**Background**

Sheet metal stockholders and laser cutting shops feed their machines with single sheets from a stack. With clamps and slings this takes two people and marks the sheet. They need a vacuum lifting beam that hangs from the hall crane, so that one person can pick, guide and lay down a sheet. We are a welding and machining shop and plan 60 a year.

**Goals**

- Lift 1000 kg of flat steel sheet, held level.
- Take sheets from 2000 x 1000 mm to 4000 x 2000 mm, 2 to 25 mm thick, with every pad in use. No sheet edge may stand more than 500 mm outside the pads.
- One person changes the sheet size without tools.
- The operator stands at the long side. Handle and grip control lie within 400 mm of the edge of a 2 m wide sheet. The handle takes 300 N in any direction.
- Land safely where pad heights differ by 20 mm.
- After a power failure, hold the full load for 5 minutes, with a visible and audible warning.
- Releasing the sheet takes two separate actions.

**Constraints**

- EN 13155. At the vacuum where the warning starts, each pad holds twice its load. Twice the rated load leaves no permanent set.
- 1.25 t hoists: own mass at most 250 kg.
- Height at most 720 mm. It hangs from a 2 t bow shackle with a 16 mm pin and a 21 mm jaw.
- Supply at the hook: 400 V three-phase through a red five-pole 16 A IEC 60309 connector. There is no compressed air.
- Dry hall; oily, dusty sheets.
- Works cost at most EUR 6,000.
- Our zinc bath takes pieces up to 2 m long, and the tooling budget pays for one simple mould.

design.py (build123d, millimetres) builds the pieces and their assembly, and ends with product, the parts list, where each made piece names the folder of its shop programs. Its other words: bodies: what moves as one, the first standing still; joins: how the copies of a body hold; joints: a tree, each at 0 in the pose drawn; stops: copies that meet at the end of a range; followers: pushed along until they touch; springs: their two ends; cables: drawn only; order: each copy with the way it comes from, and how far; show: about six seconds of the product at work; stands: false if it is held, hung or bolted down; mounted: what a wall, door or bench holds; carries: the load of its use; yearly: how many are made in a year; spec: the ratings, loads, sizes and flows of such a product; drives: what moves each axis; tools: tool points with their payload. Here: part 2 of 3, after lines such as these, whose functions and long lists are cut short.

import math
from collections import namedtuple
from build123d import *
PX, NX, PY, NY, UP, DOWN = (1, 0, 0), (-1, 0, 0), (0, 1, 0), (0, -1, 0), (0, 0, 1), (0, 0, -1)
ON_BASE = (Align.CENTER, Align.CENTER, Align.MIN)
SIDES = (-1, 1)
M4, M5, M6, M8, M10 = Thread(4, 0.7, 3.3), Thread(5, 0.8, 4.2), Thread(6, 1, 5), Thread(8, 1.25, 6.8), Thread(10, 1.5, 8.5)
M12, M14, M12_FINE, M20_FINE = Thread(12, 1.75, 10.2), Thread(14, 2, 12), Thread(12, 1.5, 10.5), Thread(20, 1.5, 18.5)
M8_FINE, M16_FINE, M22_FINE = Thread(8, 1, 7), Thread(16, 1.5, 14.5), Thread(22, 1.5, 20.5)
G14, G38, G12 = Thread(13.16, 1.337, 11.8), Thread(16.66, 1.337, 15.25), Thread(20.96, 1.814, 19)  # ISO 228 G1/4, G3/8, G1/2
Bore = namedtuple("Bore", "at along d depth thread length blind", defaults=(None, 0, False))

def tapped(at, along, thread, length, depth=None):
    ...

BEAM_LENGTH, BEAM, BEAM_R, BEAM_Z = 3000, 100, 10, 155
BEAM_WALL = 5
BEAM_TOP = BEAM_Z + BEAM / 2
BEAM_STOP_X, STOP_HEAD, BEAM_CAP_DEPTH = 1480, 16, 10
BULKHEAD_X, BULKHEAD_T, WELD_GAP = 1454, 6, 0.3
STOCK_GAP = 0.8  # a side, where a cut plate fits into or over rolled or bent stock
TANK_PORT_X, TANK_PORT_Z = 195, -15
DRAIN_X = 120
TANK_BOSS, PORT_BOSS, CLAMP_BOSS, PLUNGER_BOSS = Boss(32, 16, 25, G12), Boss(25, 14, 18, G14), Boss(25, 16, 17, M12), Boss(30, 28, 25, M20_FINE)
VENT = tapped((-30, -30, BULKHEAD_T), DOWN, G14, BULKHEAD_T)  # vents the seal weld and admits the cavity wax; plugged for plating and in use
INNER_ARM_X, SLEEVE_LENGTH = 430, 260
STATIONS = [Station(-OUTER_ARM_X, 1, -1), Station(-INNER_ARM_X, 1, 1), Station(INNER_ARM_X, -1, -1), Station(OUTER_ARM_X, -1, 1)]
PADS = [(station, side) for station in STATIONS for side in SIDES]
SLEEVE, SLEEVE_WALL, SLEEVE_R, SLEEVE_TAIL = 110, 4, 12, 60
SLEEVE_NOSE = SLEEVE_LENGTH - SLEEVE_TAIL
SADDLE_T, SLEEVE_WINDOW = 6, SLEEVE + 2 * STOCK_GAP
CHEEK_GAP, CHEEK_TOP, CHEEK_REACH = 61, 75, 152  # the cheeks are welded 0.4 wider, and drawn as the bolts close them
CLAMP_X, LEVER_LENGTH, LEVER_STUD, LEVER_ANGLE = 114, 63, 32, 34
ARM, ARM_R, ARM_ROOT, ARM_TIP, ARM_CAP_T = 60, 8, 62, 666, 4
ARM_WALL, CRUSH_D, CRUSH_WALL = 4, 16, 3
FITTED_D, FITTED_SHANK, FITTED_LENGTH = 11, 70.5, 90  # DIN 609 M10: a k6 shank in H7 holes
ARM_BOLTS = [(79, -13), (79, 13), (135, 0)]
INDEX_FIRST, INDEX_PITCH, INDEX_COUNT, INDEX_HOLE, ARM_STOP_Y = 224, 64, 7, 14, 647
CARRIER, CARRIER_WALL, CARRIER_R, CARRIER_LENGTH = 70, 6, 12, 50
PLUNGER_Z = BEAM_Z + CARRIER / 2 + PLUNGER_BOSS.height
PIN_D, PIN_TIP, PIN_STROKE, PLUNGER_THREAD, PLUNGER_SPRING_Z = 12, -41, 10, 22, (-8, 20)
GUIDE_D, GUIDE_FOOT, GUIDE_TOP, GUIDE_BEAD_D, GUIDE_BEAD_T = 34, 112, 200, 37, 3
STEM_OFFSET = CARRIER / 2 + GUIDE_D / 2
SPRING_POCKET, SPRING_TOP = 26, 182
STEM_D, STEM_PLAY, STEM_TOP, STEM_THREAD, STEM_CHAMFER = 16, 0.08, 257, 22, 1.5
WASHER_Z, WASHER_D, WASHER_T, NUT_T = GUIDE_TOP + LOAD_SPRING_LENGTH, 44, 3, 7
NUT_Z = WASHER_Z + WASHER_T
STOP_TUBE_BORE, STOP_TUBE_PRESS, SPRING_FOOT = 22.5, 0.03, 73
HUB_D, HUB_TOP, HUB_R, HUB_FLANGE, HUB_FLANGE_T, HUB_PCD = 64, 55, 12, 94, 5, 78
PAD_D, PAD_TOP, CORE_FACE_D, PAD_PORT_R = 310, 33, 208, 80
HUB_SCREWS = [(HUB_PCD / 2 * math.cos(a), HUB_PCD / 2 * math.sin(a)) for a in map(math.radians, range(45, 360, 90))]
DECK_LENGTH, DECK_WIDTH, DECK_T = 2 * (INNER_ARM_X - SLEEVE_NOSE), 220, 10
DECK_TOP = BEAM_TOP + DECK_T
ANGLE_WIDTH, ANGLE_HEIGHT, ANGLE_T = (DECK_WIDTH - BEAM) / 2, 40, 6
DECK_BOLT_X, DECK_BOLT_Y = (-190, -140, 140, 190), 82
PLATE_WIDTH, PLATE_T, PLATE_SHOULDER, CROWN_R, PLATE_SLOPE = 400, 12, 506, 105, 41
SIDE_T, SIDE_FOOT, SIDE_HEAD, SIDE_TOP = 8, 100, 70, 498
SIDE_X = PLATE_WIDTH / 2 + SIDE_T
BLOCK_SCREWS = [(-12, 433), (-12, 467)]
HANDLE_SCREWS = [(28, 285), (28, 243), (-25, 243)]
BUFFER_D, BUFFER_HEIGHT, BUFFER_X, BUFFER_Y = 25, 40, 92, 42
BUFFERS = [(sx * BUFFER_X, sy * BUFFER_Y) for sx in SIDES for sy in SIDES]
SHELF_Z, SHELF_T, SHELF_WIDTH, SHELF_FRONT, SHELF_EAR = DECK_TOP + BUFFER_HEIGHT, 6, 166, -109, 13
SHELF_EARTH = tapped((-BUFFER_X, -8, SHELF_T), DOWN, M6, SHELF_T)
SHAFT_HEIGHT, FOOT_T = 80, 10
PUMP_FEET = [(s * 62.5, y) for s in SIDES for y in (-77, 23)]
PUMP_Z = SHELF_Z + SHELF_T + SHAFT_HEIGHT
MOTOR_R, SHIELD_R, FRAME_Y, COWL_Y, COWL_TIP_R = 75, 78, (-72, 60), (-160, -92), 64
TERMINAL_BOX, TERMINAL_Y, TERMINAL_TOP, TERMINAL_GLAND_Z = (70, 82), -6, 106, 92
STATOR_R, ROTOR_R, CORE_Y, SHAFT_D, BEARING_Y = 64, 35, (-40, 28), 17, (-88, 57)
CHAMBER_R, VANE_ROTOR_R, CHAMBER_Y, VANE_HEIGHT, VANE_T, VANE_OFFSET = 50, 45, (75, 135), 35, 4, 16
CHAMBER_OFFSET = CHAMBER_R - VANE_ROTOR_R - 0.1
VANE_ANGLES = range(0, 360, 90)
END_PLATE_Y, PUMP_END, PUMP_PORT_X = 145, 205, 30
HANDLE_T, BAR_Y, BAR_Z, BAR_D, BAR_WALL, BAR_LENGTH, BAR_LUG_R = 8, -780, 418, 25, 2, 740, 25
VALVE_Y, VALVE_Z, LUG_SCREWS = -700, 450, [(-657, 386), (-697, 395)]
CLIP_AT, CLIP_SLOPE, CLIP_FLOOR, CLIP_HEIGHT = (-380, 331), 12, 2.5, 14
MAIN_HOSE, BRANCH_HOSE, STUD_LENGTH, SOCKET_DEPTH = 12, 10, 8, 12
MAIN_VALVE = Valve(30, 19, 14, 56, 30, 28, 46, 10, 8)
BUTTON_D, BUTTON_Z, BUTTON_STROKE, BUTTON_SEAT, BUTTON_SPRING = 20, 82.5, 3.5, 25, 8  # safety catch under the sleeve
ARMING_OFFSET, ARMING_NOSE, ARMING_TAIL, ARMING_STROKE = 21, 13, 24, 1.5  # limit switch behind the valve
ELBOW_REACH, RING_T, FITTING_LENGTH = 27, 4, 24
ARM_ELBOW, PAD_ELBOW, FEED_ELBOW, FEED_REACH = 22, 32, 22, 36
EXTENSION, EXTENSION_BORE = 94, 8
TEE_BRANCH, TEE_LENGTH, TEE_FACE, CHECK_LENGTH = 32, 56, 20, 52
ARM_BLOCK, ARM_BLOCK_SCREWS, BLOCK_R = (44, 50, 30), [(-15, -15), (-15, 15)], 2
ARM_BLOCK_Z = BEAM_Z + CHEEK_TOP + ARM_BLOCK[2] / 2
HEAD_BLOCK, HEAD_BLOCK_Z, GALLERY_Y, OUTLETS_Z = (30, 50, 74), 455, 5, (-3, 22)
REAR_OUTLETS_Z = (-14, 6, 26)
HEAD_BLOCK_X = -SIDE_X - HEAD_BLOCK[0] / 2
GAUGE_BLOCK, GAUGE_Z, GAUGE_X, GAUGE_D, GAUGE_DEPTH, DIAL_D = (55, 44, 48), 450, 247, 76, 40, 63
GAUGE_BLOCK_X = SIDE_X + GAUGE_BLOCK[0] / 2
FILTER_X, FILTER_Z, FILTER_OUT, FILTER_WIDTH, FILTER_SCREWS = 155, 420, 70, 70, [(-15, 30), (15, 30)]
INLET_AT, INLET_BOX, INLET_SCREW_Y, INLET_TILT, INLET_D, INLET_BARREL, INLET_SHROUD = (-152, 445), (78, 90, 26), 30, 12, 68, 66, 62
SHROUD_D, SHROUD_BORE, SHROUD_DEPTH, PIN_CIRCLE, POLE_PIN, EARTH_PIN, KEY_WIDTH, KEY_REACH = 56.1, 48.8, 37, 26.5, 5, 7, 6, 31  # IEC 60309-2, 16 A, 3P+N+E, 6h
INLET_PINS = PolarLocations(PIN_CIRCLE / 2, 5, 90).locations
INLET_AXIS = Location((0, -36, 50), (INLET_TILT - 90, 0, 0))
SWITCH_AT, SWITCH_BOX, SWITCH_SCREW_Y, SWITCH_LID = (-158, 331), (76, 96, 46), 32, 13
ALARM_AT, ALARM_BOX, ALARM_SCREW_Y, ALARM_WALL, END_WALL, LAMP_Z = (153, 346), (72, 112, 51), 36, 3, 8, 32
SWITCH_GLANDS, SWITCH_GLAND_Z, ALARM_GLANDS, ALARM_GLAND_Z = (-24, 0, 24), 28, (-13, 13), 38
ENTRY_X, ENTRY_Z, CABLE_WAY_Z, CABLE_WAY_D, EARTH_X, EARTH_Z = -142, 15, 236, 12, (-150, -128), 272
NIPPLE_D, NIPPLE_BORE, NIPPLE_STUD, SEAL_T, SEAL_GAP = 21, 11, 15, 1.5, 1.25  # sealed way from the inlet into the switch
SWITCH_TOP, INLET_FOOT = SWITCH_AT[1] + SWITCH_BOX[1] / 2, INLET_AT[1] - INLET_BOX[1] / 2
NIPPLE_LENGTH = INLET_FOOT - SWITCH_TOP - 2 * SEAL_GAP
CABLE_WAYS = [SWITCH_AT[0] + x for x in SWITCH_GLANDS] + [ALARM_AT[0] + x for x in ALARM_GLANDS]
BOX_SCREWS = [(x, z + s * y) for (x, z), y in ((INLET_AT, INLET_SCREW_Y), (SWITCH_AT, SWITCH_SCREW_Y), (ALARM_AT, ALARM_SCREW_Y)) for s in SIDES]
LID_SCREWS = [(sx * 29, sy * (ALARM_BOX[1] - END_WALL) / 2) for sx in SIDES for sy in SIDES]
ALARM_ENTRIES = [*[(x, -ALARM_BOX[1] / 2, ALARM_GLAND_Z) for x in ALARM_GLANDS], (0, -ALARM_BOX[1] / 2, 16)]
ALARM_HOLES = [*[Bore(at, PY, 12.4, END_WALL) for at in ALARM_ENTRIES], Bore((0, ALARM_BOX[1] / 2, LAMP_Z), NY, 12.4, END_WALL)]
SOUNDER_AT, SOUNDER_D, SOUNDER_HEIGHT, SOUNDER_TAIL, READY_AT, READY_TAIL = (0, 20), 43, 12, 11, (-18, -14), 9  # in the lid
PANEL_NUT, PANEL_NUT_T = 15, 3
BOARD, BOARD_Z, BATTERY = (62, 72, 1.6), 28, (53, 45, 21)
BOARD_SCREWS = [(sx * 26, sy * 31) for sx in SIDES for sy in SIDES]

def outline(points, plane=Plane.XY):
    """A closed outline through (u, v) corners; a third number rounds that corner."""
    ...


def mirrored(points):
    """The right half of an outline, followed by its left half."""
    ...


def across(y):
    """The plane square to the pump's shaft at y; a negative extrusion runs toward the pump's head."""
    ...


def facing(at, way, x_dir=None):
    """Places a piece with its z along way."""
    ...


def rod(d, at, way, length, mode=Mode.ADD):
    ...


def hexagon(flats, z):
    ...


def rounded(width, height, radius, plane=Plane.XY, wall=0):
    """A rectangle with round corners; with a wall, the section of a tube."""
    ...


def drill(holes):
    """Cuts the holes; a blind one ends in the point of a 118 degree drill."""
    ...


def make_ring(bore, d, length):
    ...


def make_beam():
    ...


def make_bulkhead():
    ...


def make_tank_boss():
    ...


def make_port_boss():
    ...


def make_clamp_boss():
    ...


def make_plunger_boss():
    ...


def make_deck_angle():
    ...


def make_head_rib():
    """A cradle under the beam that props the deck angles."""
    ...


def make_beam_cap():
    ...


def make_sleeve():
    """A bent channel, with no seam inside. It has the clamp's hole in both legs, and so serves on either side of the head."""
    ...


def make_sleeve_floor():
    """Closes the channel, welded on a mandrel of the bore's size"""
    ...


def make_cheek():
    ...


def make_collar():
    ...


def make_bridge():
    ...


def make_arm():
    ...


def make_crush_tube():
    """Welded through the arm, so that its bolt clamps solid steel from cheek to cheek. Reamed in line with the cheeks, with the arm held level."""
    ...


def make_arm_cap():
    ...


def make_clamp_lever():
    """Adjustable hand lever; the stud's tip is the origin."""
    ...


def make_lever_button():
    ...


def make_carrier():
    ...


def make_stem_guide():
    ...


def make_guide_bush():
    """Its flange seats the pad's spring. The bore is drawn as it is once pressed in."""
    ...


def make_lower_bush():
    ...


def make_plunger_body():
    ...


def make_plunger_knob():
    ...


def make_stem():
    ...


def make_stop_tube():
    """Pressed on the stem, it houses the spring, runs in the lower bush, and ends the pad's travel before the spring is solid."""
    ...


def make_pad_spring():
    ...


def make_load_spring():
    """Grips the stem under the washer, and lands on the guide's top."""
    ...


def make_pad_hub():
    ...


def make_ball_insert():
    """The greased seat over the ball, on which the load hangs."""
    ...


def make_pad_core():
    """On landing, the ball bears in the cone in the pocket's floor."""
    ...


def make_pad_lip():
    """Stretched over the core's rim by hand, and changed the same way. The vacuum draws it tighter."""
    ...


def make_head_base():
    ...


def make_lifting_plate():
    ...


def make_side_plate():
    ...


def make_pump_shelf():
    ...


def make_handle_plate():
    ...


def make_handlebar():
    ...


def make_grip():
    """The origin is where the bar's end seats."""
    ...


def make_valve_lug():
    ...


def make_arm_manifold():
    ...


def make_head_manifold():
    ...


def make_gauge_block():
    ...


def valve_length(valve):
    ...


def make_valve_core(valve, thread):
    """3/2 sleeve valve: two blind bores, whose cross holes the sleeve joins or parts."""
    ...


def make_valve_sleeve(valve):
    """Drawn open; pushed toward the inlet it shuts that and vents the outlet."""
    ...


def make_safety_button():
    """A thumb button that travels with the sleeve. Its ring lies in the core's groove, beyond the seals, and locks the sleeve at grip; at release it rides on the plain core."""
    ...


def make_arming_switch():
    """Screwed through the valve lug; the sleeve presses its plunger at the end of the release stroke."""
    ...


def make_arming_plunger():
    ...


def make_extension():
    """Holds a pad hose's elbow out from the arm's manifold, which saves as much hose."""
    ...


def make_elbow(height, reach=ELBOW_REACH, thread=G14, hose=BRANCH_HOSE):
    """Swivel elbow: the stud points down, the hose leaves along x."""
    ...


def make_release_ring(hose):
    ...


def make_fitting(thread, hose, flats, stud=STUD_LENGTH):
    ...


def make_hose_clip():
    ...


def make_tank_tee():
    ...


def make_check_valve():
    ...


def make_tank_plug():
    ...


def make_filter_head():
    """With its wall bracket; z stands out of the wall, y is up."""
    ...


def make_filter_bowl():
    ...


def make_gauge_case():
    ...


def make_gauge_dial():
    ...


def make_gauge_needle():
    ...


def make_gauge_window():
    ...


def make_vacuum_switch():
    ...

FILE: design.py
# ---- Pump: a bought unit, with its shaft along y


def make_motor_frame():
    back, front = FRAME_Y
    box_plane = Plane.XY.shift_origin((0, TERMINAL_Y, 0))
    with BuildPart() as frame:
        rod(2 * MOTOR_R, (0, back, 0), PY, front - back)
        for s in SIDES:
            with Locations((s * 62, -27, -SHAFT_HEIGHT)):
                Box(32, 146, FOOT_T, align=ON_BASE)
            for y in (back + 20, 12):
                extrude(outline([(s * 46, FOOT_T - SHAFT_HEIGHT), (s * 78, FOOT_T - SHAFT_HEIGHT), (s * 70, -15), (s * 46, -15)], across(y)), 12, NY)
        extrude(rounded(*TERMINAL_BOX, 6, box_plane), TERMINAL_TOP)
        extrude(rounded(TERMINAL_BOX[0] - 6, TERMINAL_BOX[1] - 2 * END_WALL, 3, box_plane.offset(TERMINAL_TOP)), -26, mode=Mode.SUBTRACT)
        rod(M12_FINE.d, (0, TERMINAL_Y, TERMINAL_GLAND_Z), PY, TERMINAL_BOX[1], Mode.SUBTRACT)
        rod(2 * STATOR_R, (0, back, 0), PY, front - back, Mode.SUBTRACT)
        drill([Bore((x, y, -SHAFT_HEIGHT), UP, 10, FOOT_T) for x, y in PUMP_FEET])
    return frame.part


def make_terminal_lid():
    with BuildPart() as lid:
        extrude(rounded(*TERMINAL_BOX, 6, Plane((0, TERMINAL_Y, TERMINAL_TOP))), 10)
        fillet(lid.edges().group_by(Axis.Z)[-1], 4)
    return lid.part


def make_motor_terminals():
    with BuildPart() as block:
        with Locations((0, TERMINAL_Y - 10, TERMINAL_TOP - 26)):
            Box(44, 28, 16, align=ON_BASE)
            with GridLocations(14, 14, 3, 2):
                Cylinder(2, 23, align=ON_BASE)
    return block.part


def make_fan_shield():
    back, seat = FRAME_Y[0], BEARING_Y[0]
    points = [(9, COWL_Y[1]), (SHIELD_R - 2, COWL_Y[1]), (SHIELD_R, seat), (SHIELD_R, back - 10), (MOTOR_R, back - 9), (SHIELD_R, back - 8), (SHIELD_R, back, 1), (STATOR_R, back),
              (STATOR_R, back + 3), (60, back + 3), (60, seat + 2), (25, seat + 2), (25, seat + 14), (20, seat + 14), (20, seat), (17, seat), (17, seat - 1), (9, seat - 1)]
    with BuildPart() as shield:
        revolve(outline(points), Axis.Y)
    return shield.part


def make_pump_shield():
    front, seat = FRAME_Y[1], BEARING_Y[1] + 12
    points = [(9, CHAMBER_Y[0]), (MOTOR_R, CHAMBER_Y[0], 3), (MOTOR_R, front), (STATOR_R, front), (STATOR_R, front - 3), (60, front - 3), (60, seat - 3),
              (25, seat - 3), (25, seat - 14), (20, seat - 14), (20, seat), (17, seat), (17, seat + 1), (9, seat + 1)]
    with BuildPart() as shield:
        revolve(outline(points), Axis.Y)
    return shield.part


def make_fan_cowl():
    tip, rim = COWL_Y
    points = [(0, tip), (COWL_TIP_R, tip, 4), (SHIELD_R - 1, rim - 28, 30), (SHIELD_R - 1, rim), (SHIELD_R - 3, rim), (SHIELD_R - 3, rim - 28, 28), (COWL_TIP_R - 1.5, tip + 2, 2), (0, tip + 2)]
    with BuildPart() as cowl:
        revolve(outline(points), Axis.Y)
        with BuildSketch():  # air inlet and outlet slots underneath
            with Locations((6, tip + 17), (6, rim - 14)):
                with GridLocations(8, 0, 9, 1):
                    SlotOverall(22, 5, 90)
        extrude(amount=-SHIELD_R, mode=Mode.SUBTRACT)
    return cowl.part


def make_motor_fan():
    with BuildPart() as fan:
        rod(120, (0, COWL_Y[1] - 8, 0), NY, 2)
        with BuildSketch(across(COWL_Y[1] - 8)):
            Circle(14)
            with PolarLocations(35, 7):
                Rectangle(48, 2)
        extrude(amount=28)
        rod(SHAFT_D, (0, COWL_Y[1], 0), NY, 50, Mode.SUBTRACT)
    return fan.part


def make_motor_stator():
    back, front = CORE_Y
    points = [(ROTOR_R + 0.3, back), (39, back), (39, back - 20, 7), (57, back - 20, 7), (57, back), (STATOR_R, back),
              (STATOR_R, front), (57, front), (57, front + 20, 7), (39, front + 20, 7), (39, front), (ROTOR_R + 0.3, front)]
    with BuildPart() as stator:
        revolve(outline(points), Axis.Y)
    return stator.part


def make_motor_rotor():
    tail = COWL_Y[1] - 38
    with BuildPart() as rotor:
        rod(SHAFT_D, (0, tail, 0), PY, CHAMBER_Y[1] - 2 - tail)
        rod(22, (0, BEARING_Y[0] + 12, 0), PY, BEARING_Y[1] - BEARING_Y[0] - 12)
        rod(2 * ROTOR_R, (0, CORE_Y[0], 0), PY, CORE_Y[1] - CORE_Y[0])
        with Locations((0, sum(CHAMBER_Y) / 2, SHAFT_D / 2 - 0.5)):
            Box(5, 40, 5)
    return rotor.part


def make_vane_rotor():
    with BuildPart() as rotor:
        with BuildSketch(across(CHAMBER_Y[0] + 0.1)):
            Circle(VANE_ROTOR_R)
            Circle(SHAFT_D / 2, mode=Mode.SUBTRACT)
            with Locations((0, SHAFT_D / 2 - 0.5)):
                Rectangle(5, 5, mode=Mode.SUBTRACT)
            with PolarLocations(0, len(VANE_ANGLES)):
                with Locations((4, VANE_OFFSET)):
                    Rectangle(VANE_ROTOR_R, VANE_T + 0.1, align=(Align.MIN, Align.CENTER), mode=Mode.SUBTRACT)
        extrude(amount=CHAMBER_Y[0] - CHAMBER_Y[1] + 0.2)
    return rotor.part


def make_vane():
    """The origin is the middle of its round tip."""
    with BuildPart() as vane:
        with BuildSketch(across(CHAMBER_Y[0] + 0.1)):
            Circle(VANE_T / 2)
            Rectangle(VANE_HEIGHT - VANE_T / 2, VANE_T, align=(Align.MAX, Align.CENTER))
        extrude(amount=CHAMBER_Y[0] - CHAMBER_Y[1] + 0.2)
    return vane.part


def vane_reach(angle):
    """How far out along its slot a vane's tip lies when it touches the chamber."""
    along, aside = -CHAMBER_OFFSET * math.sin(math.radians(angle)), -CHAMBER_OFFSET * math.cos(math.radians(angle))
    return along + math.sqrt((CHAMBER_R - VANE_T / 2 - 0.02) ** 2 - (VANE_OFFSET - aside) ** 2)


def make_pump_cylinder():
    with BuildPart() as cylinder:
        rod(122, (0, CHAMBER_Y[0], 0), PY, CHAMBER_Y[1] - CHAMBER_Y[0])
        for y in range(CHAMBER_Y[0] + 6, CHAMBER_Y[1] - 4, 11):
            rod(129, (0, y, 0), PY, 4)
        rod(2 * CHAMBER_R, (0, CHAMBER_Y[0], -CHAMBER_OFFSET), PY, CHAMBER_Y[1], Mode.SUBTRACT)
    return cylinder.part


def make_pump_end_plate():
    with BuildPart() as plate:
        rod(122, (0, CHAMBER_Y[1], 0), PY, END_PLATE_Y - CHAMBER_Y[1])
        for s in SIDES:
            rod(9, (s * 44, CHAMBER_Y[1], -19), PY, 20, Mode.SUBTRACT)
    return plate.part


def make_pump_filter_housing():
    """Two chambers: the inlet's holds the cartridge, the other muffles the exhaust."""
    with BuildPart() as housing:
        with BuildSketch(across(END_PLATE_Y)):
            RegularPolygon(56, 8, major_radius=False, rotation=22.5)
        extrude(amount=END_PLATE_Y + 8 - PUMP_END)
        with BuildSketch(across(END_PLATE_Y)):
            RegularPolygon(52, 8, major_radius=False, rotation=22.5)
            Rectangle(4, 120, mode=Mode.SUBTRACT)
        extrude(amount=-46, mode=Mode.SUBTRACT)
        for s in SIDES:
            rod(28, (s * PUMP_PORT_X, PUMP_END, 0), NY, 8)
            rod(G38.d, (s * PUMP_PORT_X, PUMP_END, 0), NY, 20, Mode.SUBTRACT)
    return housing.part


def make_pump_cover():
    with BuildPart() as cover:
        extrude(rounded(136, 136, 46, across(CHAMBER_Y[0])), CHAMBER_Y[0] + 5 - PUMP_END)
        fillet(cover.edges().group_by(Axis.Y)[-1], 6)
        extrude(rounded(130, 130, 43, across(CHAMBER_Y[0])), CHAMBER_Y[0] + 8 - PUMP_END, mode=Mode.SUBTRACT)
        with BuildSketch(across(PUMP_END)):
            with GridLocations(2 * PUMP_PORT_X, 0, 2, 1):
                Circle(14)
            with GridLocations(10, 72, 7, 2):
                Rectangle(3, 28)
        extrude(amount=10, mode=Mode.SUBTRACT)
        with BuildSketch(across(PUMP_END)):
            with GridLocations(10, 0, 8, 1):
                Rectangle(2, 104)
        extrude(amount=6, mode=Mode.SUBTRACT)
        for s in SIDES:  # the heads of its two screws
            rod(9, (s * 54, PUMP_END - 5, 0), PY, 3)
            with BuildSketch(across(PUMP_END - 2)):
                with Locations((s * 54, 0)):
                    RegularPolygon(2, 6, major_radius=False)
            extrude(amount=2.5, mode=Mode.SUBTRACT)
    return cover.part


def make_silencer():
    with BuildPart() as silencer:
        rod(G38.d, (0, 0, 0), DOWN, STUD_LENGTH)
        extrude(hexagon(19, 0), 5)
        revolve(outline([(0, 5), (9, 5), (7, 26, 2), (0, 26)], Plane.XZ))
        rod(10, (0, 0, -STUD_LENGTH), UP, 30, Mode.SUBTRACT)
        for z in (10, 14, 18):
            rod(3, (-10, 0, z), PX, 20, Mode.SUBTRACT)
    return silencer.part


def make_buffer():
    with BuildPart() as buffer:
        rod(BUFFER_D, (0, 0, 0), UP, BUFFER_HEIGHT)
        rod(M8.d, (0, 0, 0), DOWN, DECK_T - 1)
        rod(M8.d, (0, 0, BUFFER_HEIGHT), DOWN, 12, Mode.SUBTRACT)
    return buffer.part


# ---- Electrics


def make_inlet_housing():
    """IEC 60309 wall inlet, with its barrel tilted out from the wall."""
    width, height, depth = INLET_BOX
    r = INLET_D / 2
    barrel, axis = Plane(INLET_AXIS * Plane.XZ.location), Axis.Z.located(INLET_AXIS)
    with BuildPart() as housing:
        extrude(rounded(width, height, 6), depth)
        extrude(outline([(-38, depth), (42, depth), (28, 62), (-34, 48)], Plane.YZ), 29, both=True)
        revolve(outline([(0, 0), (r - 3, 0, 5), (r, INLET_BARREL), (0, INLET_BARREL)], barrel), axis)
        revolve(outline([(0, 4), (r - 8, 4), (r - 8, INLET_BARREL), (r + 0.5, INLET_BARREL), (r + 0.5, 100), (0, 100)], barrel), axis, mode=Mode.SUBTRACT)
        extrude(rounded(width - 8, height - 8, 3, Plane.XY.offset(4)), depth - 7, mode=Mode.SUBTRACT)
        extrude(rounded(44, 44, 3, Plane((0, -4, 4))), 40, mode=Mode.SUBTRACT)
        for s in SIDES:
            rod(10, (0, s * INLET_SCREW_Y, 0), UP, 12)
            rod(M4.d, (0, s * INLET_SCREW_Y, 0), UP, 10, Mode.SUBTRACT)
        rod(NIPPLE_D, (ENTRY_X - INLET_AT[0], -height / 2, ENTRY_Z), PY, END_WALL)
        rod(M16_FINE.d, (ENTRY_X - INLET_AT[0], -height / 2, ENTRY_Z), PY, END_WALL, Mode.SUBTRACT)
        extrude(rounded(width, height, 6, Plane.XY.offset(2.5), 0.6), 1, mode=Mode.SUBTRACT)  # seam of the base
    return housing.part


def make_inlet_shroud():
    """The key lies beside the earth pin."""
    r, top = INLET_D / 2, INLET_BARREL + INLET_SHROUD
    floor = top - SHROUD_DEPTH
    points = [(0, INLET_BARREL - 10), (r - 8, INLET_BARREL - 10), (r - 8, INLET_BARREL), (r, INLET_BARREL), (r - 1.5, floor, 2), (SHROUD_D / 2, floor),
              (SHROUD_D / 2, top, 1), (SHROUD_BORE / 2, top), (SHROUD_BORE / 2, floor), (0, floor)]
    with BuildPart() as shroud:
        revolve(outline(points, Plane.XZ))
        extrude(outline(mirrored([(KEY_WIDTH / 2, SHROUD_BORE / 2 + 1), (KEY_WIDTH / 2, KEY_REACH, 2)]), Plane.XY.offset(floor)), SHROUD_DEPTH - 1, UP)
        for k, at in enumerate(INLET_PINS):
            rod(POLE_PIN if k else EARTH_PIN, at.position, UP, top, Mode.SUBTRACT)
    return shroud.part


def make_inlet_pin(d):
    with BuildPart() as pin:
        rod(d, (0, 0, INLET_BARREL - 16), UP, INLET_SHROUD + 15)
        fillet(pin.edges().sort_by(Axis.Z)[-1], 2)
    return pin.part


def make_nipple():
    """The origin is on its lower shoulder."""
    with BuildPart() as nipple:
        rod(M16_FINE.d, (0, 0, -NIPPLE_STUD), UP, NIPPLE_STUD + NIPPLE_LENGTH + SEAL_GAP + END_WALL)
        extrude(hexagon(18, 0), NIPPLE_LENGTH)
        rod(NIPPLE_D, (0, 0, 0), UP, 3)
        rod(NIPPLE_D, (0, 0, NIPPLE_LENGTH), DOWN, 3)
        Hole(NIPPLE_BORE / 2)
    return nipple.part


def make_switch_box():
    width, height, depth = SWITCH_BOX
    with BuildPart() as box:
        extrude(rounded(width, height, 10), depth)
        extrude(rounded(width - 6, height - 2 * END_WALL, 4, Plane.XY.offset(3)), depth, mode=Mode.SUBTRACT)
        for s in SIDES:
            rod(10, (0, s * SWITCH_SCREW_Y, 0), UP, 12)
            rod(M4.d, (0, s * SWITCH_SCREW_Y, 0), UP, 10, Mode.SUBTRACT)
        drill([tapped((x, -height / 2, SWITCH_GLAND_Z), PY, M12_FINE, END_WALL) for x in SWITCH_GLANDS])
        rod(M16_FINE.d + 0.3, (ENTRY_X - SWITCH_AT[0], height / 2, ENTRY_Z), NY, END_WALL, Mode.SUBTRACT)
    return box.part


def make_switch_lid():
    width, height, depth = SWITCH_BOX
    face = Plane.XY.offset(depth + SWITCH_LID)
    with BuildPart() as lid:
        extrude(rounded(width, height, 10, face), -SWITCH_LID)
        fillet(lid.edges().group_by(Axis.Z)[-1], 4)
        extrude(rounded(52, 72, 8, face, 6), 4)
        extrude(rounded(width - 6, height - 2 * END_WALL, 4, Plane.XY.offset(depth)), 6, mode=Mode.SUBTRACT)
        extrude(rounded(28.2, 46.2, 2, face), -SWITCH_LID, mode=Mode.SUBTRACT)
    return lid.part


def make_switch_button():
    with BuildPart() as button:
        extrude(rounded(28, 46, 2, Plane.XY.offset(SWITCH_BOX[2] + 3)), SWITCH_LID)
        fillet(button.edges().group_by(Axis.Z)[-1], 1)
    return button.part


def make_block(width, height, depth):
    with BuildPart() as block:
        extrude(rounded(width, height, 2), depth)
    return block.part


def make_alarm_box():
    width, height, depth = ALARM_BOX
    with BuildPart() as box:
        extrude(rounded(width, height, 4), depth)
        extrude(rounded(width - 2 * ALARM_WALL, height - 2 * END_WALL, 2, Plane.XY.offset(ALARM_WALL)), depth, mode=Mode.SUBTRACT)
        extrude(rounded(BATTERY[0] + 5, BATTERY[1] + 5, 4, wall=2), 10)  # battery tray
        for x, y in BOARD_SCREWS:
            rod(7, (x, y, 0), UP, BOARD_Z)
            rod(2.3, (x, y, BOARD_Z), DOWN, 10, Mode.SUBTRACT)
        for x, y in LID_SCREWS:
            rod(2.3, (x, y, depth), DOWN, 9, Mode.SUBTRACT)
        for s in SIDES:
            rod(11, (0, s * ALARM_SCREW_Y, 0), UP, 12)
            rod(5, (0, s * ALARM_SCREW_Y, 0), UP, 10, Mode.SUBTRACT)
        drill(ALARM_HOLES)
        for hole in ALARM_HOLES:
            rod(PANEL_NUT + 7, Vector(hole.at) + Vector(hole.along) * ALARM_WALL, hole.along, END_WALL - ALARM_WALL, Mode.SUBTRACT)
    return box.part


def make_alarm_lid():
    with BuildPart() as lid:
        extrude(rounded(*ALARM_BOX[:2], 4), ALARM_WALL)
        chamfer(lid.edges().group_by(Axis.Z)[-1], 0.8)
        extrude(rounded(ALARM_BOX[0] - 2 * ALARM_WALL - 0.6, ALARM_BOX[1] - 2 * END_WALL - 0.6, 2.5, wall=1.5), -2)
        with Locations(*LID_SCREWS):
            Hole(3.2 / 2)
        for at, thread in ((SOUNDER_AT, M22_FINE), (READY_AT, M12_FINE)):
            with Locations(at):
                Hole(thread.d / 2 + 0.2)
    return lid.part


def make_alarm_board():
    with BuildPart() as board:
        Box(*BOARD, align=ON_BASE)
        with Locations(*BOARD_SCREWS):
            Hole(3.2 / 2)
    return board.part


def make_alarm_lamp():
    with BuildPart() as lamp:
        revolve(outline([(0, -END_WALL - 2), (M12_FINE.d / 2, -END_WALL - 2), (M12_FINE.d / 2, 0), (11, 0), (11, 3), (9, 3), (9, 16, 7), (0, 16)], Plane.XZ))
    return lamp.part


def make_ready_lamp():
    with BuildPart() as lamp:
        revolve(outline([(0, -READY_TAIL), (M12_FINE.d / 2, -READY_TAIL), (M12_FINE.d / 2, 0), (8, 0), (8, 2), (6, 2), (6, 6, 3), (0, 6)], Plane.XZ))
    return lamp.part


def make_sounder():
    with BuildPart() as sounder:
        revolve(outline([(0, -SOUNDER_TAIL), (M22_FINE.d / 2, -SOUNDER_TAIL), (M22_FINE.d / 2, 0), (SOUNDER_D / 2, 0), (SOUNDER_D / 2, SOUNDER_HEIGHT, 3), (0, SOUNDER_HEIGHT)], Plane.XZ))
        with Locations((0, 0, SOUNDER_HEIGHT)):
            Hole(4, 6)
            with PolarLocations(11, 8):
                Hole(2, 6)
    return sounder.part


def make_gland():
    with BuildPart() as gland:
        revolve(outline([(0, -8), (6, -8), (6, 5.5), (8.35, 5.5), (8.35, 16), (6, 22), (0, 22)], Plane.XZ))
        extrude(hexagon(15, 0), 3.5)
        Hole(6.5 / 2)
    return gland.part


def make_grommet():
    with BuildPart() as grommet:
        rod(CABLE_WAY_D + 0.3, (0, 0, 0), DOWN, PLATE_T)
        rod(CABLE_WAY_D + 4, (0, 0, 0), UP, 2)
        Hole(4)
    return grommet.part


def make_earth_lug():
    with BuildPart() as lug:
        Cylinder(6, 1, align=ON_BASE)
        with Locations((11, 0, 0)):
            Box(14, 5, 1, align=ON_BASE)
        with Locations((14, 0, 0)):
            Box(8, 5, 5, align=ON_BASE)
        Hole(6.4 / 2)
    return lug.part


# ---- Standard fasteners


def make_cap_screw(d, length):
    head, key = {4: (7, 3), 5: (8.5, 4), 6: (10, 5), 8: (13, 6), 10: (16, 8)}[d]
    with BuildPart() as screw:
        rod(head, (0, 0, 0), UP, d)
        chamfer(screw.edges().sort_by(Axis.Z)[-1], d / 10)
        rod(d, (0, 0, 0), DOWN, length)
        extrude(hexagon(key, d), -0.55 * d, mode=Mode.SUBTRACT)
    return screw.part


def chamfered_hexagon(flats, height):
    extrude(hexagon(flats, 0), height)
    revolve(outline([(0, 0), (flats / 2, 0), (flats * 0.6, flats * 0.07), (flats * 0.6, height - flats * 0.07), (flats / 2, height), (0, height)], Plane.XZ), mode=Mode.INTERSECT)


def make_bolt(length):
    with BuildPart() as bolt:
        chamfered_hexagon(16, 6.4)
        rod(M10.d, (0, 0, 0), DOWN, length)
    return bolt.part


def make_fitted_bolt():
    with BuildPart() as bolt:
        chamfered_hexagon(16, 6.4)
        rod(FITTED_D, (0, 0, 0), DOWN, FITTED_SHANK)
        rod(M10.d, (0, 0, 0), DOWN, FITTED_LENGTH)
    return bolt.part


def make_lock_nut(d):
    flats, height, collar = {8: (13, 6.8, 2.4), 10: (16, 8.4, 3)}[d]
    with BuildPart() as nut:
        chamfered_hexagon(flats, height)
        rod(0.9 * flats, (0, 0, height), UP, collar)
        Hole(d / 2)
    return nut.part


def make_stem_nut():
    with BuildPart() as nut:
        chamfered_hexagon(21, NUT_T)
        Hole(M14.d / 2)
    return nut.part


def make_panel_nut(thread=M12_FINE, flats=PANEL_NUT):
    with BuildPart() as nut:
        extrude(hexagon(flats, 0), PANEL_NUT_T)
        Hole(thread.d / 2)
    return nut.part


def make_insert():
    with BuildPart() as insert:
        rod(5, (0, 0, 0), DOWN, 8)
        Hole(M4.d / 2)
    return insert.part


def make_tapping_screw():
    with BuildPart() as screw:
        revolve(outline([(0, -9.5), (0.3, -9.5), (1.45, -7.2), (1.45, 0), (2.75, 0), (2.75, 2.4, 1), (0, 2.4)], Plane.XZ))
        with BuildSketch(Plane.XY.offset(2.4)):
            Rectangle(3, 0.7)
            Rectangle(0.7, 3)
        extrude(amount=-1.3, mode=Mode.SUBTRACT)
    return screw.part


# ---- Where the pieces stand


def on_plate(at):
    """The frame of a box on the front of the lifting plate."""
    return facing((at[0], -PLATE_T / 2, at[1]), NY)


def outlet(height, reach=ELBOW_REACH):
    """An elbow's mouth, in its own frame."""
    return facing((reach, 0, height), PX)


AT_BULKHEAD = [facing((s * BULKHEAD_X, 0, BEAM_Z - STOCK_GAP), (s, 0, 0)) for s in SIDES]
AT_SADDLE = [facing((s.x, 0, BEAM_Z), UP, (s.inward, 0, 0)) for s in STATIONS]
AT_ARM = [facing((s.x, 0, BEAM_Z), UP, (side, 0, 0)) for s, side in PADS]
AT_CARRIER = [Pos(s.x, side * INDEX_FIRST, 0) for s, side in PADS]
AT_PAD = [facing((s.x + s.stem * STEM_OFFSET, side * INDEX_FIRST, 0), UP, (s.stem, 0, 0)) for s, side in PADS]
AT_LEVER = [facing((s.x + s.inward * CLAMP_X, -BEAM / 2, BEAM_Z), NY) * Rot(0, 0, 180 - LEVER_ANGLE) for s in STATIONS]
AT_ARM_BOLT = [facing((s.x - s.inward * (CHEEK_GAP / 2 + SADDLE_T), side * y, BEAM_Z + z), (-s.inward, 0, 0)) for s, side in PADS for y, z in ARM_BOLTS]
AT_ARM_BLOCK = [at * Pos(0, 0, ARM_BLOCK_Z - BEAM_Z) for at in AT_SADDLE]
AT_EXTENSION = [facing((s.x, side * ARM_BLOCK[1] / 2, ARM_BLOCK_Z), (0, side, 0), (-s.inward, 0, 0)) for s, side in PADS]
AT_ARM_ELBOW = [at * Pos(0, 0, EXTENSION) for at in AT_EXTENSION]
AT_PAD_ELBOW = [at * Pos(PAD_PORT_R, 0, PAD_TOP) for at in AT_PAD]
AT_FEED_ELBOW = [*[at * facing((ARM_BLOCK[0] / 2, 0, 0), PX, UP) for at in AT_ARM_BLOCK], Pos(GAUGE_X, 0, GAUGE_Z + GAUGE_BLOCK[2] / 2)]
AT_TANK_BOSS = facing((-TANK_PORT_X, -BEAM / 2, BEAM_Z + TANK_PORT_Z), NY)
AT_PORT_BOSS = facing((DRAIN_X, 0, BEAM_Z - BEAM / 2), DOWN)
AT_PLUG = [*[at * Pos(VENT.at) for at in AT_BULKHEAD], AT_PORT_BOSS * Pos(0, 0, PORT_BOSS.height)]
AT_TEE = AT_TANK_BOSS * Pos(0, 0, TANK_BOSS.height)
AT_CHECK = AT_TEE * facing((TEE_FACE, 0, TEE_BRANCH), PX)
AT_DECK_BOLT = [Pos(x, s * DECK_BOLT_Y, DECK_TOP) for x in DECK_BOLT_X for s in SIDES]
AT_PUMP = Pos(0, 0, PUMP_Z)
AT_PUMP_ELBOW = AT_PUMP * facing((-PUMP_PORT_X, PUMP_END, 0), PY, DOWN)
AT_VALVE = facing((HANDLE_T - SIDE_X, VALVE_Y, VALVE_Z), PX, UP)
AT_FILTER = facing((FILTER_X, PLATE_T / 2, FILTER_Z), PY, NX)
AT_BOWL = AT_FILTER * facing((0, -17, FILTER_OUT), NY)
AT_ARMING = facing((-SIDE_X, VALVE_Y + ARMING_OFFSET, VALVE_Z), PX, UP)
AT_GAUGE, AT_SENSOR = (facing((GAUGE_X, s * GAUGE_BLOCK[1] / 2, GAUGE_Z), (0, s, 0)) for s in SIDES)
AT_BRANCH_FITTING = [
    *[facing((HEAD_BLOCK_X - HEAD_BLOCK[0] / 2, GALLERY_Y, HEAD_BLOCK_Z + z), NX) for z in reversed(OUTLETS_Z)],
    *[facing((HEAD_BLOCK_X, HEAD_BLOCK[1] / 2, HEAD_BLOCK_Z + z), PY) for z in REAR_OUTLETS_Z],
]
AT_MAIN_FITTING = [
    AT_VALVE * Pos(0, 0, valve_length(MAIN_VALVE)),
    *[AT_FILTER * facing((s * FILTER_WIDTH / 2, 0, FILTER_OUT), (s, 0, 0)) for s in SIDES],
    facing((HEAD_BLOCK_X, GALLERY_Y, HEAD_BLOCK_Z - HEAD_BLOCK[2] / 2), DOWN),
]
AT_CLIP = [facing((x, *CLIP_AT), PX) * Rot(0, 0, -CLIP_SLOPE) for x in (-SIDE_X, SIDE_X + HANDLE_T)]
AT_LUG_FITTING = facing((-SIDE_X, VALVE_Y, VALVE_Z), NX, UP)
AT_INLET, AT_SWITCH, AT_ALARM = on_plate(INLET_AT), on_plate(SWITCH_AT), on_plate(ALARM_AT)
AT_NIPPLE = Pos(ENTRY_X, -PLATE_T / 2 - ENTRY_Z, SWITCH_TOP + SEAL_GAP)
AT_LID = AT_ALARM * Pos(0, 0, ALARM_BOX[2])
AT_SOUNDER, AT_READY = (AT_LID * Pos(*at, ALARM_WALL) for at in (SOUNDER_AT, READY_AT))
AT_GLAND = [
    *[AT_SWITCH * facing((x, -SWITCH_BOX[1] / 2, SWITCH_GLAND_Z), NY) for x in SWITCH_GLANDS],
    *[AT_ALARM * facing(at, NY) for at in ALARM_ENTRIES],
    AT_PUMP * facing((0, TERMINAL_Y + TERMINAL_BOX[1] / 2, TERMINAL_GLAND_Z), PY),
]
AT_EARTH = [*[facing((x, PLATE_T / 2, EARTH_Z), PY, way) for x, way in zip(EARTH_X, (NX, UP))], Pos(0, 0, SHELF_Z) * facing(SHELF_EARTH.at, UP, PY)]

if __name__ == "__main__":
    bulkhead, deck_angle, head_rib, beam_cap = make_bulkhead(), make_deck_angle(), make_head_rib(), make_beam_cap()
    sleeve, cheek, collar, bridge, clamp_boss, arm, arm_cap = make_sleeve(), make_cheek(), make_collar(), make_bridge(), make_clamp_boss(), make_arm(), make_arm_cap()
    clamp_lever, lever_button, arm_manifold, crush_tube = make_clamp_lever(), make_lever_button(), make_arm_manifold(), make_crush_tube()
    carrier, plunger_boss, stem_guide, guide_bush = make_carrier(), make_plunger_boss(), make_stem_guide(), make_guide_bush()
    sleeve_floor, lower_bush, load_spring = make_sleeve_floor(), make_lower_bush(), make_load_spring()
    plunger_body, plunger_knob, plunger_spring = make_plunger_body(), make_plunger_knob(), make_ring(9, 11.4, PLUNGER_SPRING_Z[1] - PLUNGER_SPRING_Z[0])
    stem, stop_tube, pad_spring, stem_washer, stem_nut = make_stem(), make_stop_tube(), make_pad_spring(), make_ring(15, WASHER_D, WASHER_T), make_stem_nut()
    pad_hub, ball_insert, pad_core, pad_lip = make_pad_hub(), make_ball_insert(), make_pad_core(), make_pad_lip()
    extension, arm_elbow, pad_elbow, feed_elbow, release_ring = make_extension(), make_elbow(ARM_ELBOW), make_elbow(PAD_ELBOW), make_elbow(FEED_ELBOW, FEED_REACH), make_release_ring(BRANCH_HOSE)
    branch_fitting, main_fitting, tank_plug = make_fitting(G14, BRANCH_HOSE, 17), make_fitting(G12, MAIN_HOSE, 24), make_tank_plug()
    branch_ring, main_ring, nipple_seal = make_ring(BRANCH_HOSE, 17, RING_T), make_ring(MAIN_HOSE, 20, RING_T), make_ring(M16_FINE.d, NIPPLE_D, SEAL_T)
    side_plate, handle_plate, grip, buffer, vane = make_side_plate(), make_handle_plate(), make_grip(), make_buffer(), make_vane()
    inner_ring, outer_ring = make_ring(SHAFT_D, 28.4, 12), make_ring(28.5, 40, 12)
    inlet_pin, gland, grommet, insert, panel_nut, earth_lug = make_inlet_pin(POLE_PIN), make_gland(), make_grommet(), make_insert(), make_panel_nut(), make_earth_lug()
    stop_screw, hub_screw, block_screw, box_screw = make_cap_screw(10, 20), make_cap_screw(6, 16), make_cap_screw(5, 35), make_cap_screw(4, 20)
    handle_screw, shelf_screw, foot_screw, lug_screw = make_cap_screw(8, 16), make_cap_screw(8, 16), make_cap_screw(8, 30), make_cap_screw(6, 16)
    gauge_screw, filter_screw, tapping_screw = make_cap_screw(5, 60), make_cap_screw(5, 8), make_tapping_screw()
    arm_bolt, deck_bolt, lock_nut, foot_nut = make_fitted_bolt(), make_bolt(30), make_lock_nut(10), make_lock_nut(8)
    earth_screw, clip_screw, hose_clip = make_cap_screw(6, 8), make_cap_screw(5, 10), make_hose_clip()
    assembly = Compound(children=[
        Pos(0, 0, BEAM_Z) * make_beam(),  # Beam-1
        *[at * bulkhead for at in AT_BULKHEAD],  # Bulkhead
        AT_TANK_BOSS * make_tank_boss(),  # Tank boss-1
        AT_PORT_BOSS * make_port_boss(),  # Port boss-1
        *[facing((0, s * BEAM / 2, BEAM_TOP), DOWN, (-s, 0, 0)) * deck_angle for s in SIDES],  # Deck angle
        *[facing((s * CHEEK_GAP / 2, 0, BEAM_Z), (s, 0, 0), (0, s, 0)) * head_rib for s in SIDES],  # Head rib
        *[facing((s * BEAM_LENGTH / 2, 0, BEAM_Z), (s, 0, 0)) * beam_cap for s in SIDES],  # Beam cap
        *[Pos(s * BEAM_STOP_X, 0, BEAM_TOP) * stop_screw for s in SIDES],  # Beam stop screw

        *[facing((s * BEAM_STOP_X, 0, BEAM_TOP - BEAM_WALL), DOWN) * lock_nut for s in SIDES],  # Beam stop nut
        Pos(0, 0, BEAM_TOP) * make_head_base(),  # Head base-1
        facing((0, PLATE_T / 2, 0), NY) * make_lifting_plate(),  # Lifting plate-1
        *[facing((x, 0, 0), PX) * side_plate for x in (-SIDE_X, SIDE_X - SIDE_T)],  # Side plate
        *[at * deck_bolt for at in AT_DECK_BOLT],  # Deck bolt
        *[at * facing((0, 0, -DECK_T - ANGLE_T), DOWN) * lock_nut for at in AT_DECK_BOLT],  # Deck nut
        *[at * sleeve for at in AT_SADDLE],  # Sleeve
        *[at * Pos(SLEEVE_LENGTH / 2 - SLEEVE_TAIL, 0, -SLEEVE / 2) * sleeve_floor for at in AT_SADDLE],  # Sleeve floor
        *[at * facing((x, 0, 0), PX) * cheek for at in AT_SADDLE for x in (-CHEEK_GAP / 2 - SADDLE_T, CHEEK_GAP / 2)],  # Cheek
        *[at * facing((SLEEVE_NOSE - SADDLE_T, 0, 0), PX) * collar for at in AT_SADDLE],  # Collar
        *[at * Pos(0, 0, CHEEK_TOP - SADDLE_T) * bridge for at in AT_SADDLE],  # Bridge
        *[facing((s.x + s.inward * CLAMP_X, -SLEEVE / 2, BEAM_Z), NY) * clamp_boss for s in STATIONS],  # Clamp boss
        *[at * clamp_lever for at in AT_LEVER],  # Clamp lever
        *[at * lever_button for at in AT_LEVER],  # Lever button
        *[at * arm for at in AT_ARM],  # Arm
        *[at * facing((0, 0, -SADDLE_T), DOWN) * crush_tube for at in AT_ARM_BOLT],  # Crush tube
        *[at * arm_bolt for at in AT_ARM_BOLT],  # Arm bolt
        *[at * facing((0, 0, -CHEEK_GAP - 2 * SADDLE_T), DOWN) * lock_nut for at in AT_ARM_BOLT],  # Arm nut
        *[at * facing((0, ARM_TIP, 0), PY) * arm_cap for at in AT_ARM],  # Arm cap
        *[at * Pos(0, ARM_STOP_Y, ARM / 2) * stop_screw for at in AT_ARM],  # Arm stop screw
        *[at * facing((0, ARM_STOP_Y, ARM / 2 - ARM_WALL), DOWN) * lock_nut for at in AT_ARM],  # Arm stop nut
        *[at * arm_manifold for at in AT_ARM_BLOCK],  # Arm manifold
        *[at * Pos(x, y, ARM_BLOCK[2] / 2) * block_screw for at in AT_ARM_BLOCK for x, y in ARM_BLOCK_SCREWS],  # Manifold screw
        *[at * extension for at in AT_EXTENSION],  # Extension
        *[at * arm_elbow for at in AT_ARM_ELBOW],  # Arm elbow
        *[at * outlet(ARM_ELBOW) * release_ring for at in AT_ARM_ELBOW],  # Arm elbow ring
        *[at * feed_elbow for at in AT_FEED_ELBOW],  # Feed elbow
        *[at * Pos(0, 0, BEAM_Z) * carrier for at in AT_CARRIER],  # Carrier
        *[at * Pos(0, 0, BEAM_Z + CARRIER / 2) * plunger_boss for at in AT_CARRIER],  # Plunger boss
        *[at * Pos(0, 0, PLUNGER_Z) * plunger_body for at in AT_CARRIER],  # Plunger body
        *[at * Pos(0, 0, PLUNGER_Z) * plunger_knob for at in AT_CARRIER],  # Plunger knob
        *[at * Pos(0, 0, PLUNGER_Z + PLUNGER_SPRING_Z[0]) * plunger_spring for at in AT_CARRIER],  # Plunger spring
        *[at * stem_guide for at in AT_PAD],  # Stem guide
        *[at * Pos(0, 0, SPRING_TOP) * guide_bush for at in AT_PAD],  # Guide bush
        *[at * Pos(0, 0, GUIDE_FOOT) * lower_bush for at in AT_PAD],  # Lower bush
        *[at * stem for at in AT_PAD],  # Stem
        *[at * stop_tube for at in AT_PAD],  # Stop tube
        *[at * Pos(0, 0, SPRING_FOOT) * pad_spring for at in AT_PAD],  # Pad spring
        *[at * Pos(0, 0, GUIDE_TOP) * load_spring for at in AT_PAD],  # Load spring
        *[at * Pos(0, 0, WASHER_Z) * stem_washer for at in AT_PAD],  # Stem washer
        *[at * Pos(0, 0, z) * stem_nut for at in AT_PAD for z in (NUT_Z, NUT_Z + NUT_T)],  # Stem nut
        *[at * pad_hub for at in AT_PAD],  # Pad hub
        *[at * ball_insert for at in AT_PAD],  # Ball insert
        *[at * pad_core for at in AT_PAD],  # Pad core
        *[at * pad_lip for at in AT_PAD],  # Pad lip
        *[at * Pos(x, y, PAD_TOP + HUB_FLANGE_T) * hub_screw for at in AT_PAD for x, y in HUB_SCREWS],  # Hub screw
        *[at * pad_elbow for at in AT_PAD_ELBOW],  # Pad elbow
        *[at * outlet(PAD_ELBOW) * release_ring for at in AT_PAD_ELBOW],  # Pad elbow ring
        *[facing((x, 0, 0), PX) * handle_plate for x in (-SIDE_X - HANDLE_T, SIDE_X)],  # Handle plate
        *[facing((s * (SIDE_X + HANDLE_T), y, z), (s, 0, 0)) * handle_screw for s in SIDES for y, z in HANDLE_SCREWS],  # Handle screw
        facing((-BAR_LENGTH / 2, BAR_Y, BAR_Z), PX) * make_handlebar(),  # Handlebar-1
        *[facing((s * BAR_LENGTH / 2, BAR_Y, BAR_Z), (s, 0, 0)) * grip for s in SIDES],  # Grip
        facing((-SIDE_X, 0, 0), PX) * make_valve_lug(),  # Valve lug-1
        *[facing((-SIDE_X - HANDLE_T, y, z), NX) * lug_screw for y, z in LUG_SCREWS],  # Lug screw
        *[at * hose_clip for at in AT_CLIP],  # Hose clip
        *[at * Pos(0, 0, CLIP_FLOOR) * clip_screw for at in AT_CLIP],  # Clip screw
        AT_VALVE * make_valve_core(MAIN_VALVE, G12),  # Slide valve core-1
        AT_VALVE * make_valve_sleeve(MAIN_VALVE),  # Slide valve sleeve-1
        AT_VALVE * make_safety_button(),  # Safety button-1
        AT_VALVE * facing((-BUTTON_SEAT, 0, BUTTON_Z), NX) * make_ring(8.4, 10, BUTTON_SPRING),  # Button spring-1
        AT_LUG_FITTING * make_fitting(G12, MAIN_HOSE, 27, STUD_LENGTH + HANDLE_T),  # Lug fitting-1
        *[at * main_fitting for at in AT_MAIN_FITTING],  # Main fitting
        *[at * Pos(0, 0, FITTING_LENGTH) * main_ring for at in AT_MAIN_FITTING],  # Main fitting ring
        *[at * branch_fitting for at in AT_BRANCH_FITTING],  # Branch fitting
        *[at * Pos(0, 0, FITTING_LENGTH) * branch_ring for at in AT_BRANCH_FITTING],  # Branch fitting ring
        AT_TEE * make_tank_tee(),  # Tank tee-1
        AT_TEE * Pos(0, 0, TEE_LENGTH) * make_release_ring(MAIN_HOSE),  # Tank tee ring-1
        AT_CHECK * make_check_valve(),  # Check valve-1
        AT_CHECK * Pos(0, 0, CHECK_LENGTH) * make_ring(MAIN_HOSE, 17, RING_T),  # Check valve ring-1
        *[at * tank_plug for at in AT_PLUG],  # Tank plug
        Pos(HEAD_BLOCK_X, 0, HEAD_BLOCK_Z) * make_head_manifold(),  # Head manifold-1
        *[facing((-SIDE_X - HEAD_BLOCK[0], y, z), NX) * block_screw for y, z in BLOCK_SCREWS],  # Manifold screw
        AT_FILTER * make_filter_head(),  # Filter head-1
        AT_BOWL * make_filter_bowl(),  # Filter bowl-1
        AT_BOWL * make_ring(14, 24, 58),  # Filter element-1
        *[AT_FILTER * Pos(x, y, 3) * filter_screw for x, y in FILTER_SCREWS],  # Filter screw
        Pos(GAUGE_BLOCK_X, 0, GAUGE_Z) * make_gauge_block(),  # Gauge block-1
        *[facing((SIDE_X + GAUGE_BLOCK[0], y, z), PX) * gauge_screw for y, z in BLOCK_SCREWS],  # Gauge block screw
        AT_GAUGE * make_gauge_case(),  # Gauge case-1
        AT_GAUGE * make_gauge_dial(),  # Gauge dial-1
        AT_GAUGE * make_gauge_needle(),  # Gauge needle-1
        AT_GAUGE * make_gauge_window(),  # Gauge window-1
        AT_SENSOR * make_vacuum_switch(),  # Vacuum switch-1
        AT_ARMING * make_arming_switch(),  # Arming switch-1
        AT_ARMING * make_arming_plunger(),  # Arming plunger-1
        *[Pos(x, y, DECK_TOP) * buffer for x, y in BUFFERS],  # Buffer
        Pos(0, 0, SHELF_Z) * make_pump_shelf(),  # Pump shelf-1
        *[Pos(x, y, SHELF_Z + SHELF_T) * shelf_screw for x, y in BUFFERS],  # Shelf screw
        *[facing((x, y, SHELF_Z), DOWN) * foot_screw for x, y in PUMP_FEET],  # Foot screw
        *[Pos(x, y, SHELF_Z + SHELF_T + FOOT_T) * foot_nut for x, y in PUMP_FEET],  # Foot nut
        AT_PUMP * make_motor_frame(),  # Motor frame-1
        AT_PUMP * make_terminal_lid(),  # Terminal lid-1
        AT_PUMP * make_motor_terminals(),  # Motor terminals-1
        AT_PUMP * make_fan_shield(),  # Fan shield-1
        AT_PUMP * make_pump_shield(),  # Pump shield-1
        AT_PUMP * make_fan_cowl(),  # Fan cowl-1
        AT_PUMP * make_motor_fan(),  # Motor fan-1
        AT_PUMP * make_motor_stator(),  # Motor stator-1
        AT_PUMP * make_motor_rotor(),  # Motor rotor-1
        *[AT_PUMP * facing((0, y, 0), PY) * inner_ring for y in BEARING_Y],  # Bearing inner ring
        *[AT_PUMP * facing((0, y, 0), PY) * outer_ring for y in BEARING_Y],  # Bearing outer ring
        AT_PUMP * make_vane_rotor(),  # Vane rotor-1
        *[AT_PUMP * Rot(0, -angle, 0) * Pos(vane_reach(angle), 0, VANE_OFFSET) * vane for angle in VANE_ANGLES],  # Vane
        AT_PUMP * make_pump_cylinder(),  # Pump cylinder-1
        AT_PUMP * make_pump_end_plate(),  # Pump end plate-1
        AT_PUMP * make_pump_filter_housing(),  # Pump filter housing-1
        AT_PUMP * facing((-PUMP_PORT_X, END_PLATE_Y + 46, 0), NY) * make_ring(18, 40, 38),  # Pump cartridge-1
        AT_PUMP * make_pump_cover(),  # Pump cover-1
        AT_PUMP * facing((PUMP_PORT_X, PUMP_END, 0), PY) * make_silencer(),  # Silencer-1
        AT_PUMP_ELBOW * make_elbow(FEED_ELBOW, FEED_REACH, G38, MAIN_HOSE),  # Pump elbow-1
        AT_INLET * make_inlet_housing(),  # Inlet housing-1
        AT_INLET * INLET_AXIS * make_inlet_shroud(),  # Inlet shroud-1
        AT_INLET * INLET_AXIS * INLET_PINS[0] * make_inlet_pin(EARTH_PIN),  # Inlet earth pin-1
        *[AT_INLET * INLET_AXIS * at * inlet_pin for at in INLET_PINS[1:]],  # Inlet pin
        AT_NIPPLE * make_nipple(),  # Nipple-1
        *[AT_NIPPLE * Pos(0, 0, z) * nipple_seal for z in (-SEAL_T, NIPPLE_LENGTH)],  # Nipple seal
        AT_NIPPLE * facing((0, 0, -SEAL_GAP - END_WALL), DOWN) * make_panel_nut(M16_FINE, 19),  # Nipple nut-1
        AT_SWITCH * make_switch_box(),  # Switch box-1
        AT_SWITCH * make_switch_lid(),  # Switch lid-1
        AT_SWITCH * make_switch_button(),  # Switch button-1
        AT_SWITCH * Pos(8, 2, 3) * make_block(44, 40, SWITCH_BOX[2] - 3),  # Switch breaker-1
        AT_SWITCH * Pos(-25, 5, 3) * make_block(15, 34, 20),  # Switch charger-1
        AT_ALARM * make_alarm_box(),  # Alarm box-1
        AT_LID * make_alarm_lid(),  # Alarm lid-1
        AT_SOUNDER * make_sounder(),  # Sounder-1
        AT_SOUNDER * facing((0, 0, -ALARM_WALL), DOWN) * make_panel_nut(M22_FINE, 27),  # Sounder nut-1
        AT_READY * make_ready_lamp(),  # Ready lamp-1
        AT_ALARM * Pos(0, 0, BOARD_Z) * make_alarm_board(),  # Alarm board-1
        AT_ALARM * Pos(0, 0, ALARM_WALL) * make_block(*BATTERY),  # Battery-1
        AT_ALARM * facing((0, ALARM_BOX[1] / 2, LAMP_Z), PY) * make_alarm_lamp(),  # Alarm lamp-1
        *[AT_ALARM * Pos(x, y, BOARD_Z + BOARD[2]) * tapping_screw for x, y in BOARD_SCREWS],  # Board screw
        *[AT_ALARM * Pos(x, y, ALARM_BOX[2] + ALARM_WALL) * tapping_screw for x, y in LID_SCREWS],  # Lid screw
        *[AT_ALARM * facing((0, s * ALARM_SCREW_Y, 0), DOWN) * insert for s in SIDES],  # Insert
        *[facing((x, PLATE_T / 2, z), PY) * box_screw for x, z in BOX_SCREWS],  # Box screw
        *[at * gland for at in AT_GLAND],  # Gland
        *[AT_ALARM * facing(hole.at, hole.along) * Pos(0, 0, ALARM_WALL) * panel_nut for hole in ALARM_HOLES],  # Panel nut
        AT_READY * facing((0, 0, -ALARM_WALL), DOWN) * panel_nut,  # Panel nut-5
        *[facing((x, PLATE_T / 2, CABLE_WAY_Z), PY) * grommet for x in CABLE_WAYS],  # Grommet
        *[at * earth_lug for at in AT_EARTH],  # Earth lug
        *[at * Pos(0, 0, 1) * earth_screw for at in AT_EARTH],  # Earth screw
    ])


# ---- The product

S355, ALUMINIUM = "structural steel S355", "aluminium 6061-T6"
ZINC, ORANGE, PUMP_GREY, BLACK, RING_ORANGE, NICKEL = "zinc steel", "#dc5214 paint", "#383838 paint", "black plastic", "#ff5a10 plastic", "chrome"
PUMP = "dry rotary vane vacuum pump with three-phase motor, 400 V 370 W, 10 m3/h"
SWITCH = "enclosed motor protection switch 400 V, 1 to 1.6 A"
INLET = "IEC 60309 wall inlet 3P+N+E 400 V 16 A IP44"
PLUNGER = "index plunger M20x1.5, hardened pin 12, with return spring"
LEVER = "adjustable clamp lever M12x32"
SLIDE_VALVE = "3/2 hand slide valve G1/2 with sprung safety button, NBR seals"
LIMIT_SWITCH = "plunger limit switch M8x1, IP67, gold contacts, 30 V 0.1 A, normally open"
BRANCH_FITTING, MAIN_FITTING = "push-in hose fitting G1/4 x 10", "push-in hose fitting G1/2 x 12"
FILTER = "in-line vacuum filter G1/2 with wall bracket"
GAUGE = "vacuum gauge 63 mm, 0 to -1 bar, G1/4 back"
SHORT_ELBOW, LONG_ELBOW = "push-in swivel elbow G1/4 x 10", "long push-in swivel elbow G1/4 x 10"
TEE, CHECK = "push-in run tee G1/2 x 12 with G3/8 branch", "check valve G3/8 x 12 push-in, free from thread to hose"


def made(name, material=S355, finish=ZINC, **more):
    return {name: {"folder": name.lower().replace(" ", "_"), "material": material, "finish": finish, **more}}


def bought(name, material, finish, grams, *threads):
    return {"bought": name, "material": material, "finish": finish, "grams": grams, **({"threads": list(threads)} if threads else {})}


def plated(name):
    return {"bought": name, "finish": ZINC}


def stud(thread, length=STUD_LENGTH, z=0):
    return {"male": True, "d": thread.d, "pitch": thread.pitch, "from": [0, 0, z], "to": [0, 0, z - length]}


def port(thread, at, way, length=STUD_LENGTH + 3):
    return {"male": False, "d": thread.d, "pitch": thread.pitch, "from": at, "to": Vector(at) + Vector(way) * length}


pieces = {
    # The beam's weldment is too long for the plating bath, and is sprayed with zinc silicate
    **made("Beam"), **made("Bulkhead"), **made("Tank boss"), **made("Port boss"), **made("Deck angle"), **made("Head rib"),
    **made("Head base", finish=ORANGE), **made("Lifting plate", finish=ORANGE), **made("Side plate", finish=ORANGE), **made("Pump shelf", finish=ORANGE),
    **made("Sleeve"), **made("Sleeve floor"), **made("Cheek"), **made("Collar"), **made("Bridge"), **made("Clamp boss"), **made("Arm"), **made("Crush tube"),
    **made("Carrier"), **made("Plunger boss"), **made("Stem guide"),
    **made("Stem", "steel C45", threads=[stud(M14, STEM_THREAD, STEM_TOP)]), **made("Stop tube", "free-cutting steel 11SMnPb30"),
    **made("Pad spring", "spring steel"), **made("Pad hub"), **made("Ball insert", "phosphor bronze", "phosphor bronze"),
    **made("Pad core", ALUMINIUM, "aluminium"), **made("Pad lip", "rubber NBR", "black rubber"),
    **made("Handle plate"), **made("Handlebar"), **made("Valve lug"),
    **made("Arm manifold", ALUMINIUM, "aluminium"), **made("Head manifold", ALUMINIUM, "aluminium"), **made("Gauge block", ALUMINIUM, "aluminium"),
    **made("Alarm box", "PA12", "#303234 plastic"), **made("Alarm lid", "PA12", "#303234 plastic"), **made("Alarm board", "FR4", "green plastic"),
    "Beam cap": bought("ribbed flush plug for 100x100x5 tube", "LDPE", "#505254 plastic", 30),
    "Arm cap": bought("ribbed end cap for 60x60x4 tube", "LDPE", BLACK, 17),
    "Grip": bought("handlebar grip 25x148", "rubber NBR", "black rubber", 80),
    "Clamp lever": bought(LEVER, "steel", BLACK, 150, stud(M12, LEVER_STUD, LEVER_STUD)),
    "Lever button": bought(LEVER, "PA6", RING_ORANGE, 1),
    "Plunger body": bought(PLUNGER, "steel", "blackened steel", 85, stud(M20_FINE, PLUNGER_THREAD)),
    "Plunger knob": bought(PLUNGER, "hardened steel", BLACK, 60),
    "Plunger spring": bought(PLUNGER, "spring steel", "steel", 3),
    "Guide bush": bought("flanged PTFE-lined wrapped bronze bush 16x18x17", "phosphor bronze", "bronze", 9),
    "Lower bush": bought("PTFE-lined wrapped bronze bush 25x28x12", "phosphor bronze", "bronze", 12),
    "Load spring": bought("polyurethane buffer 38x15.5x36, 85 Shore A, 3.6 kN at 12.5 mm", "TPU", "#8c8c88 plastic", 41),
    "Extension": bought("brass extension G1/4, male to female, 94 mm", "brass", NICKEL, 158, stud(G14), port(G14, (0, 0, EXTENSION), DOWN)),
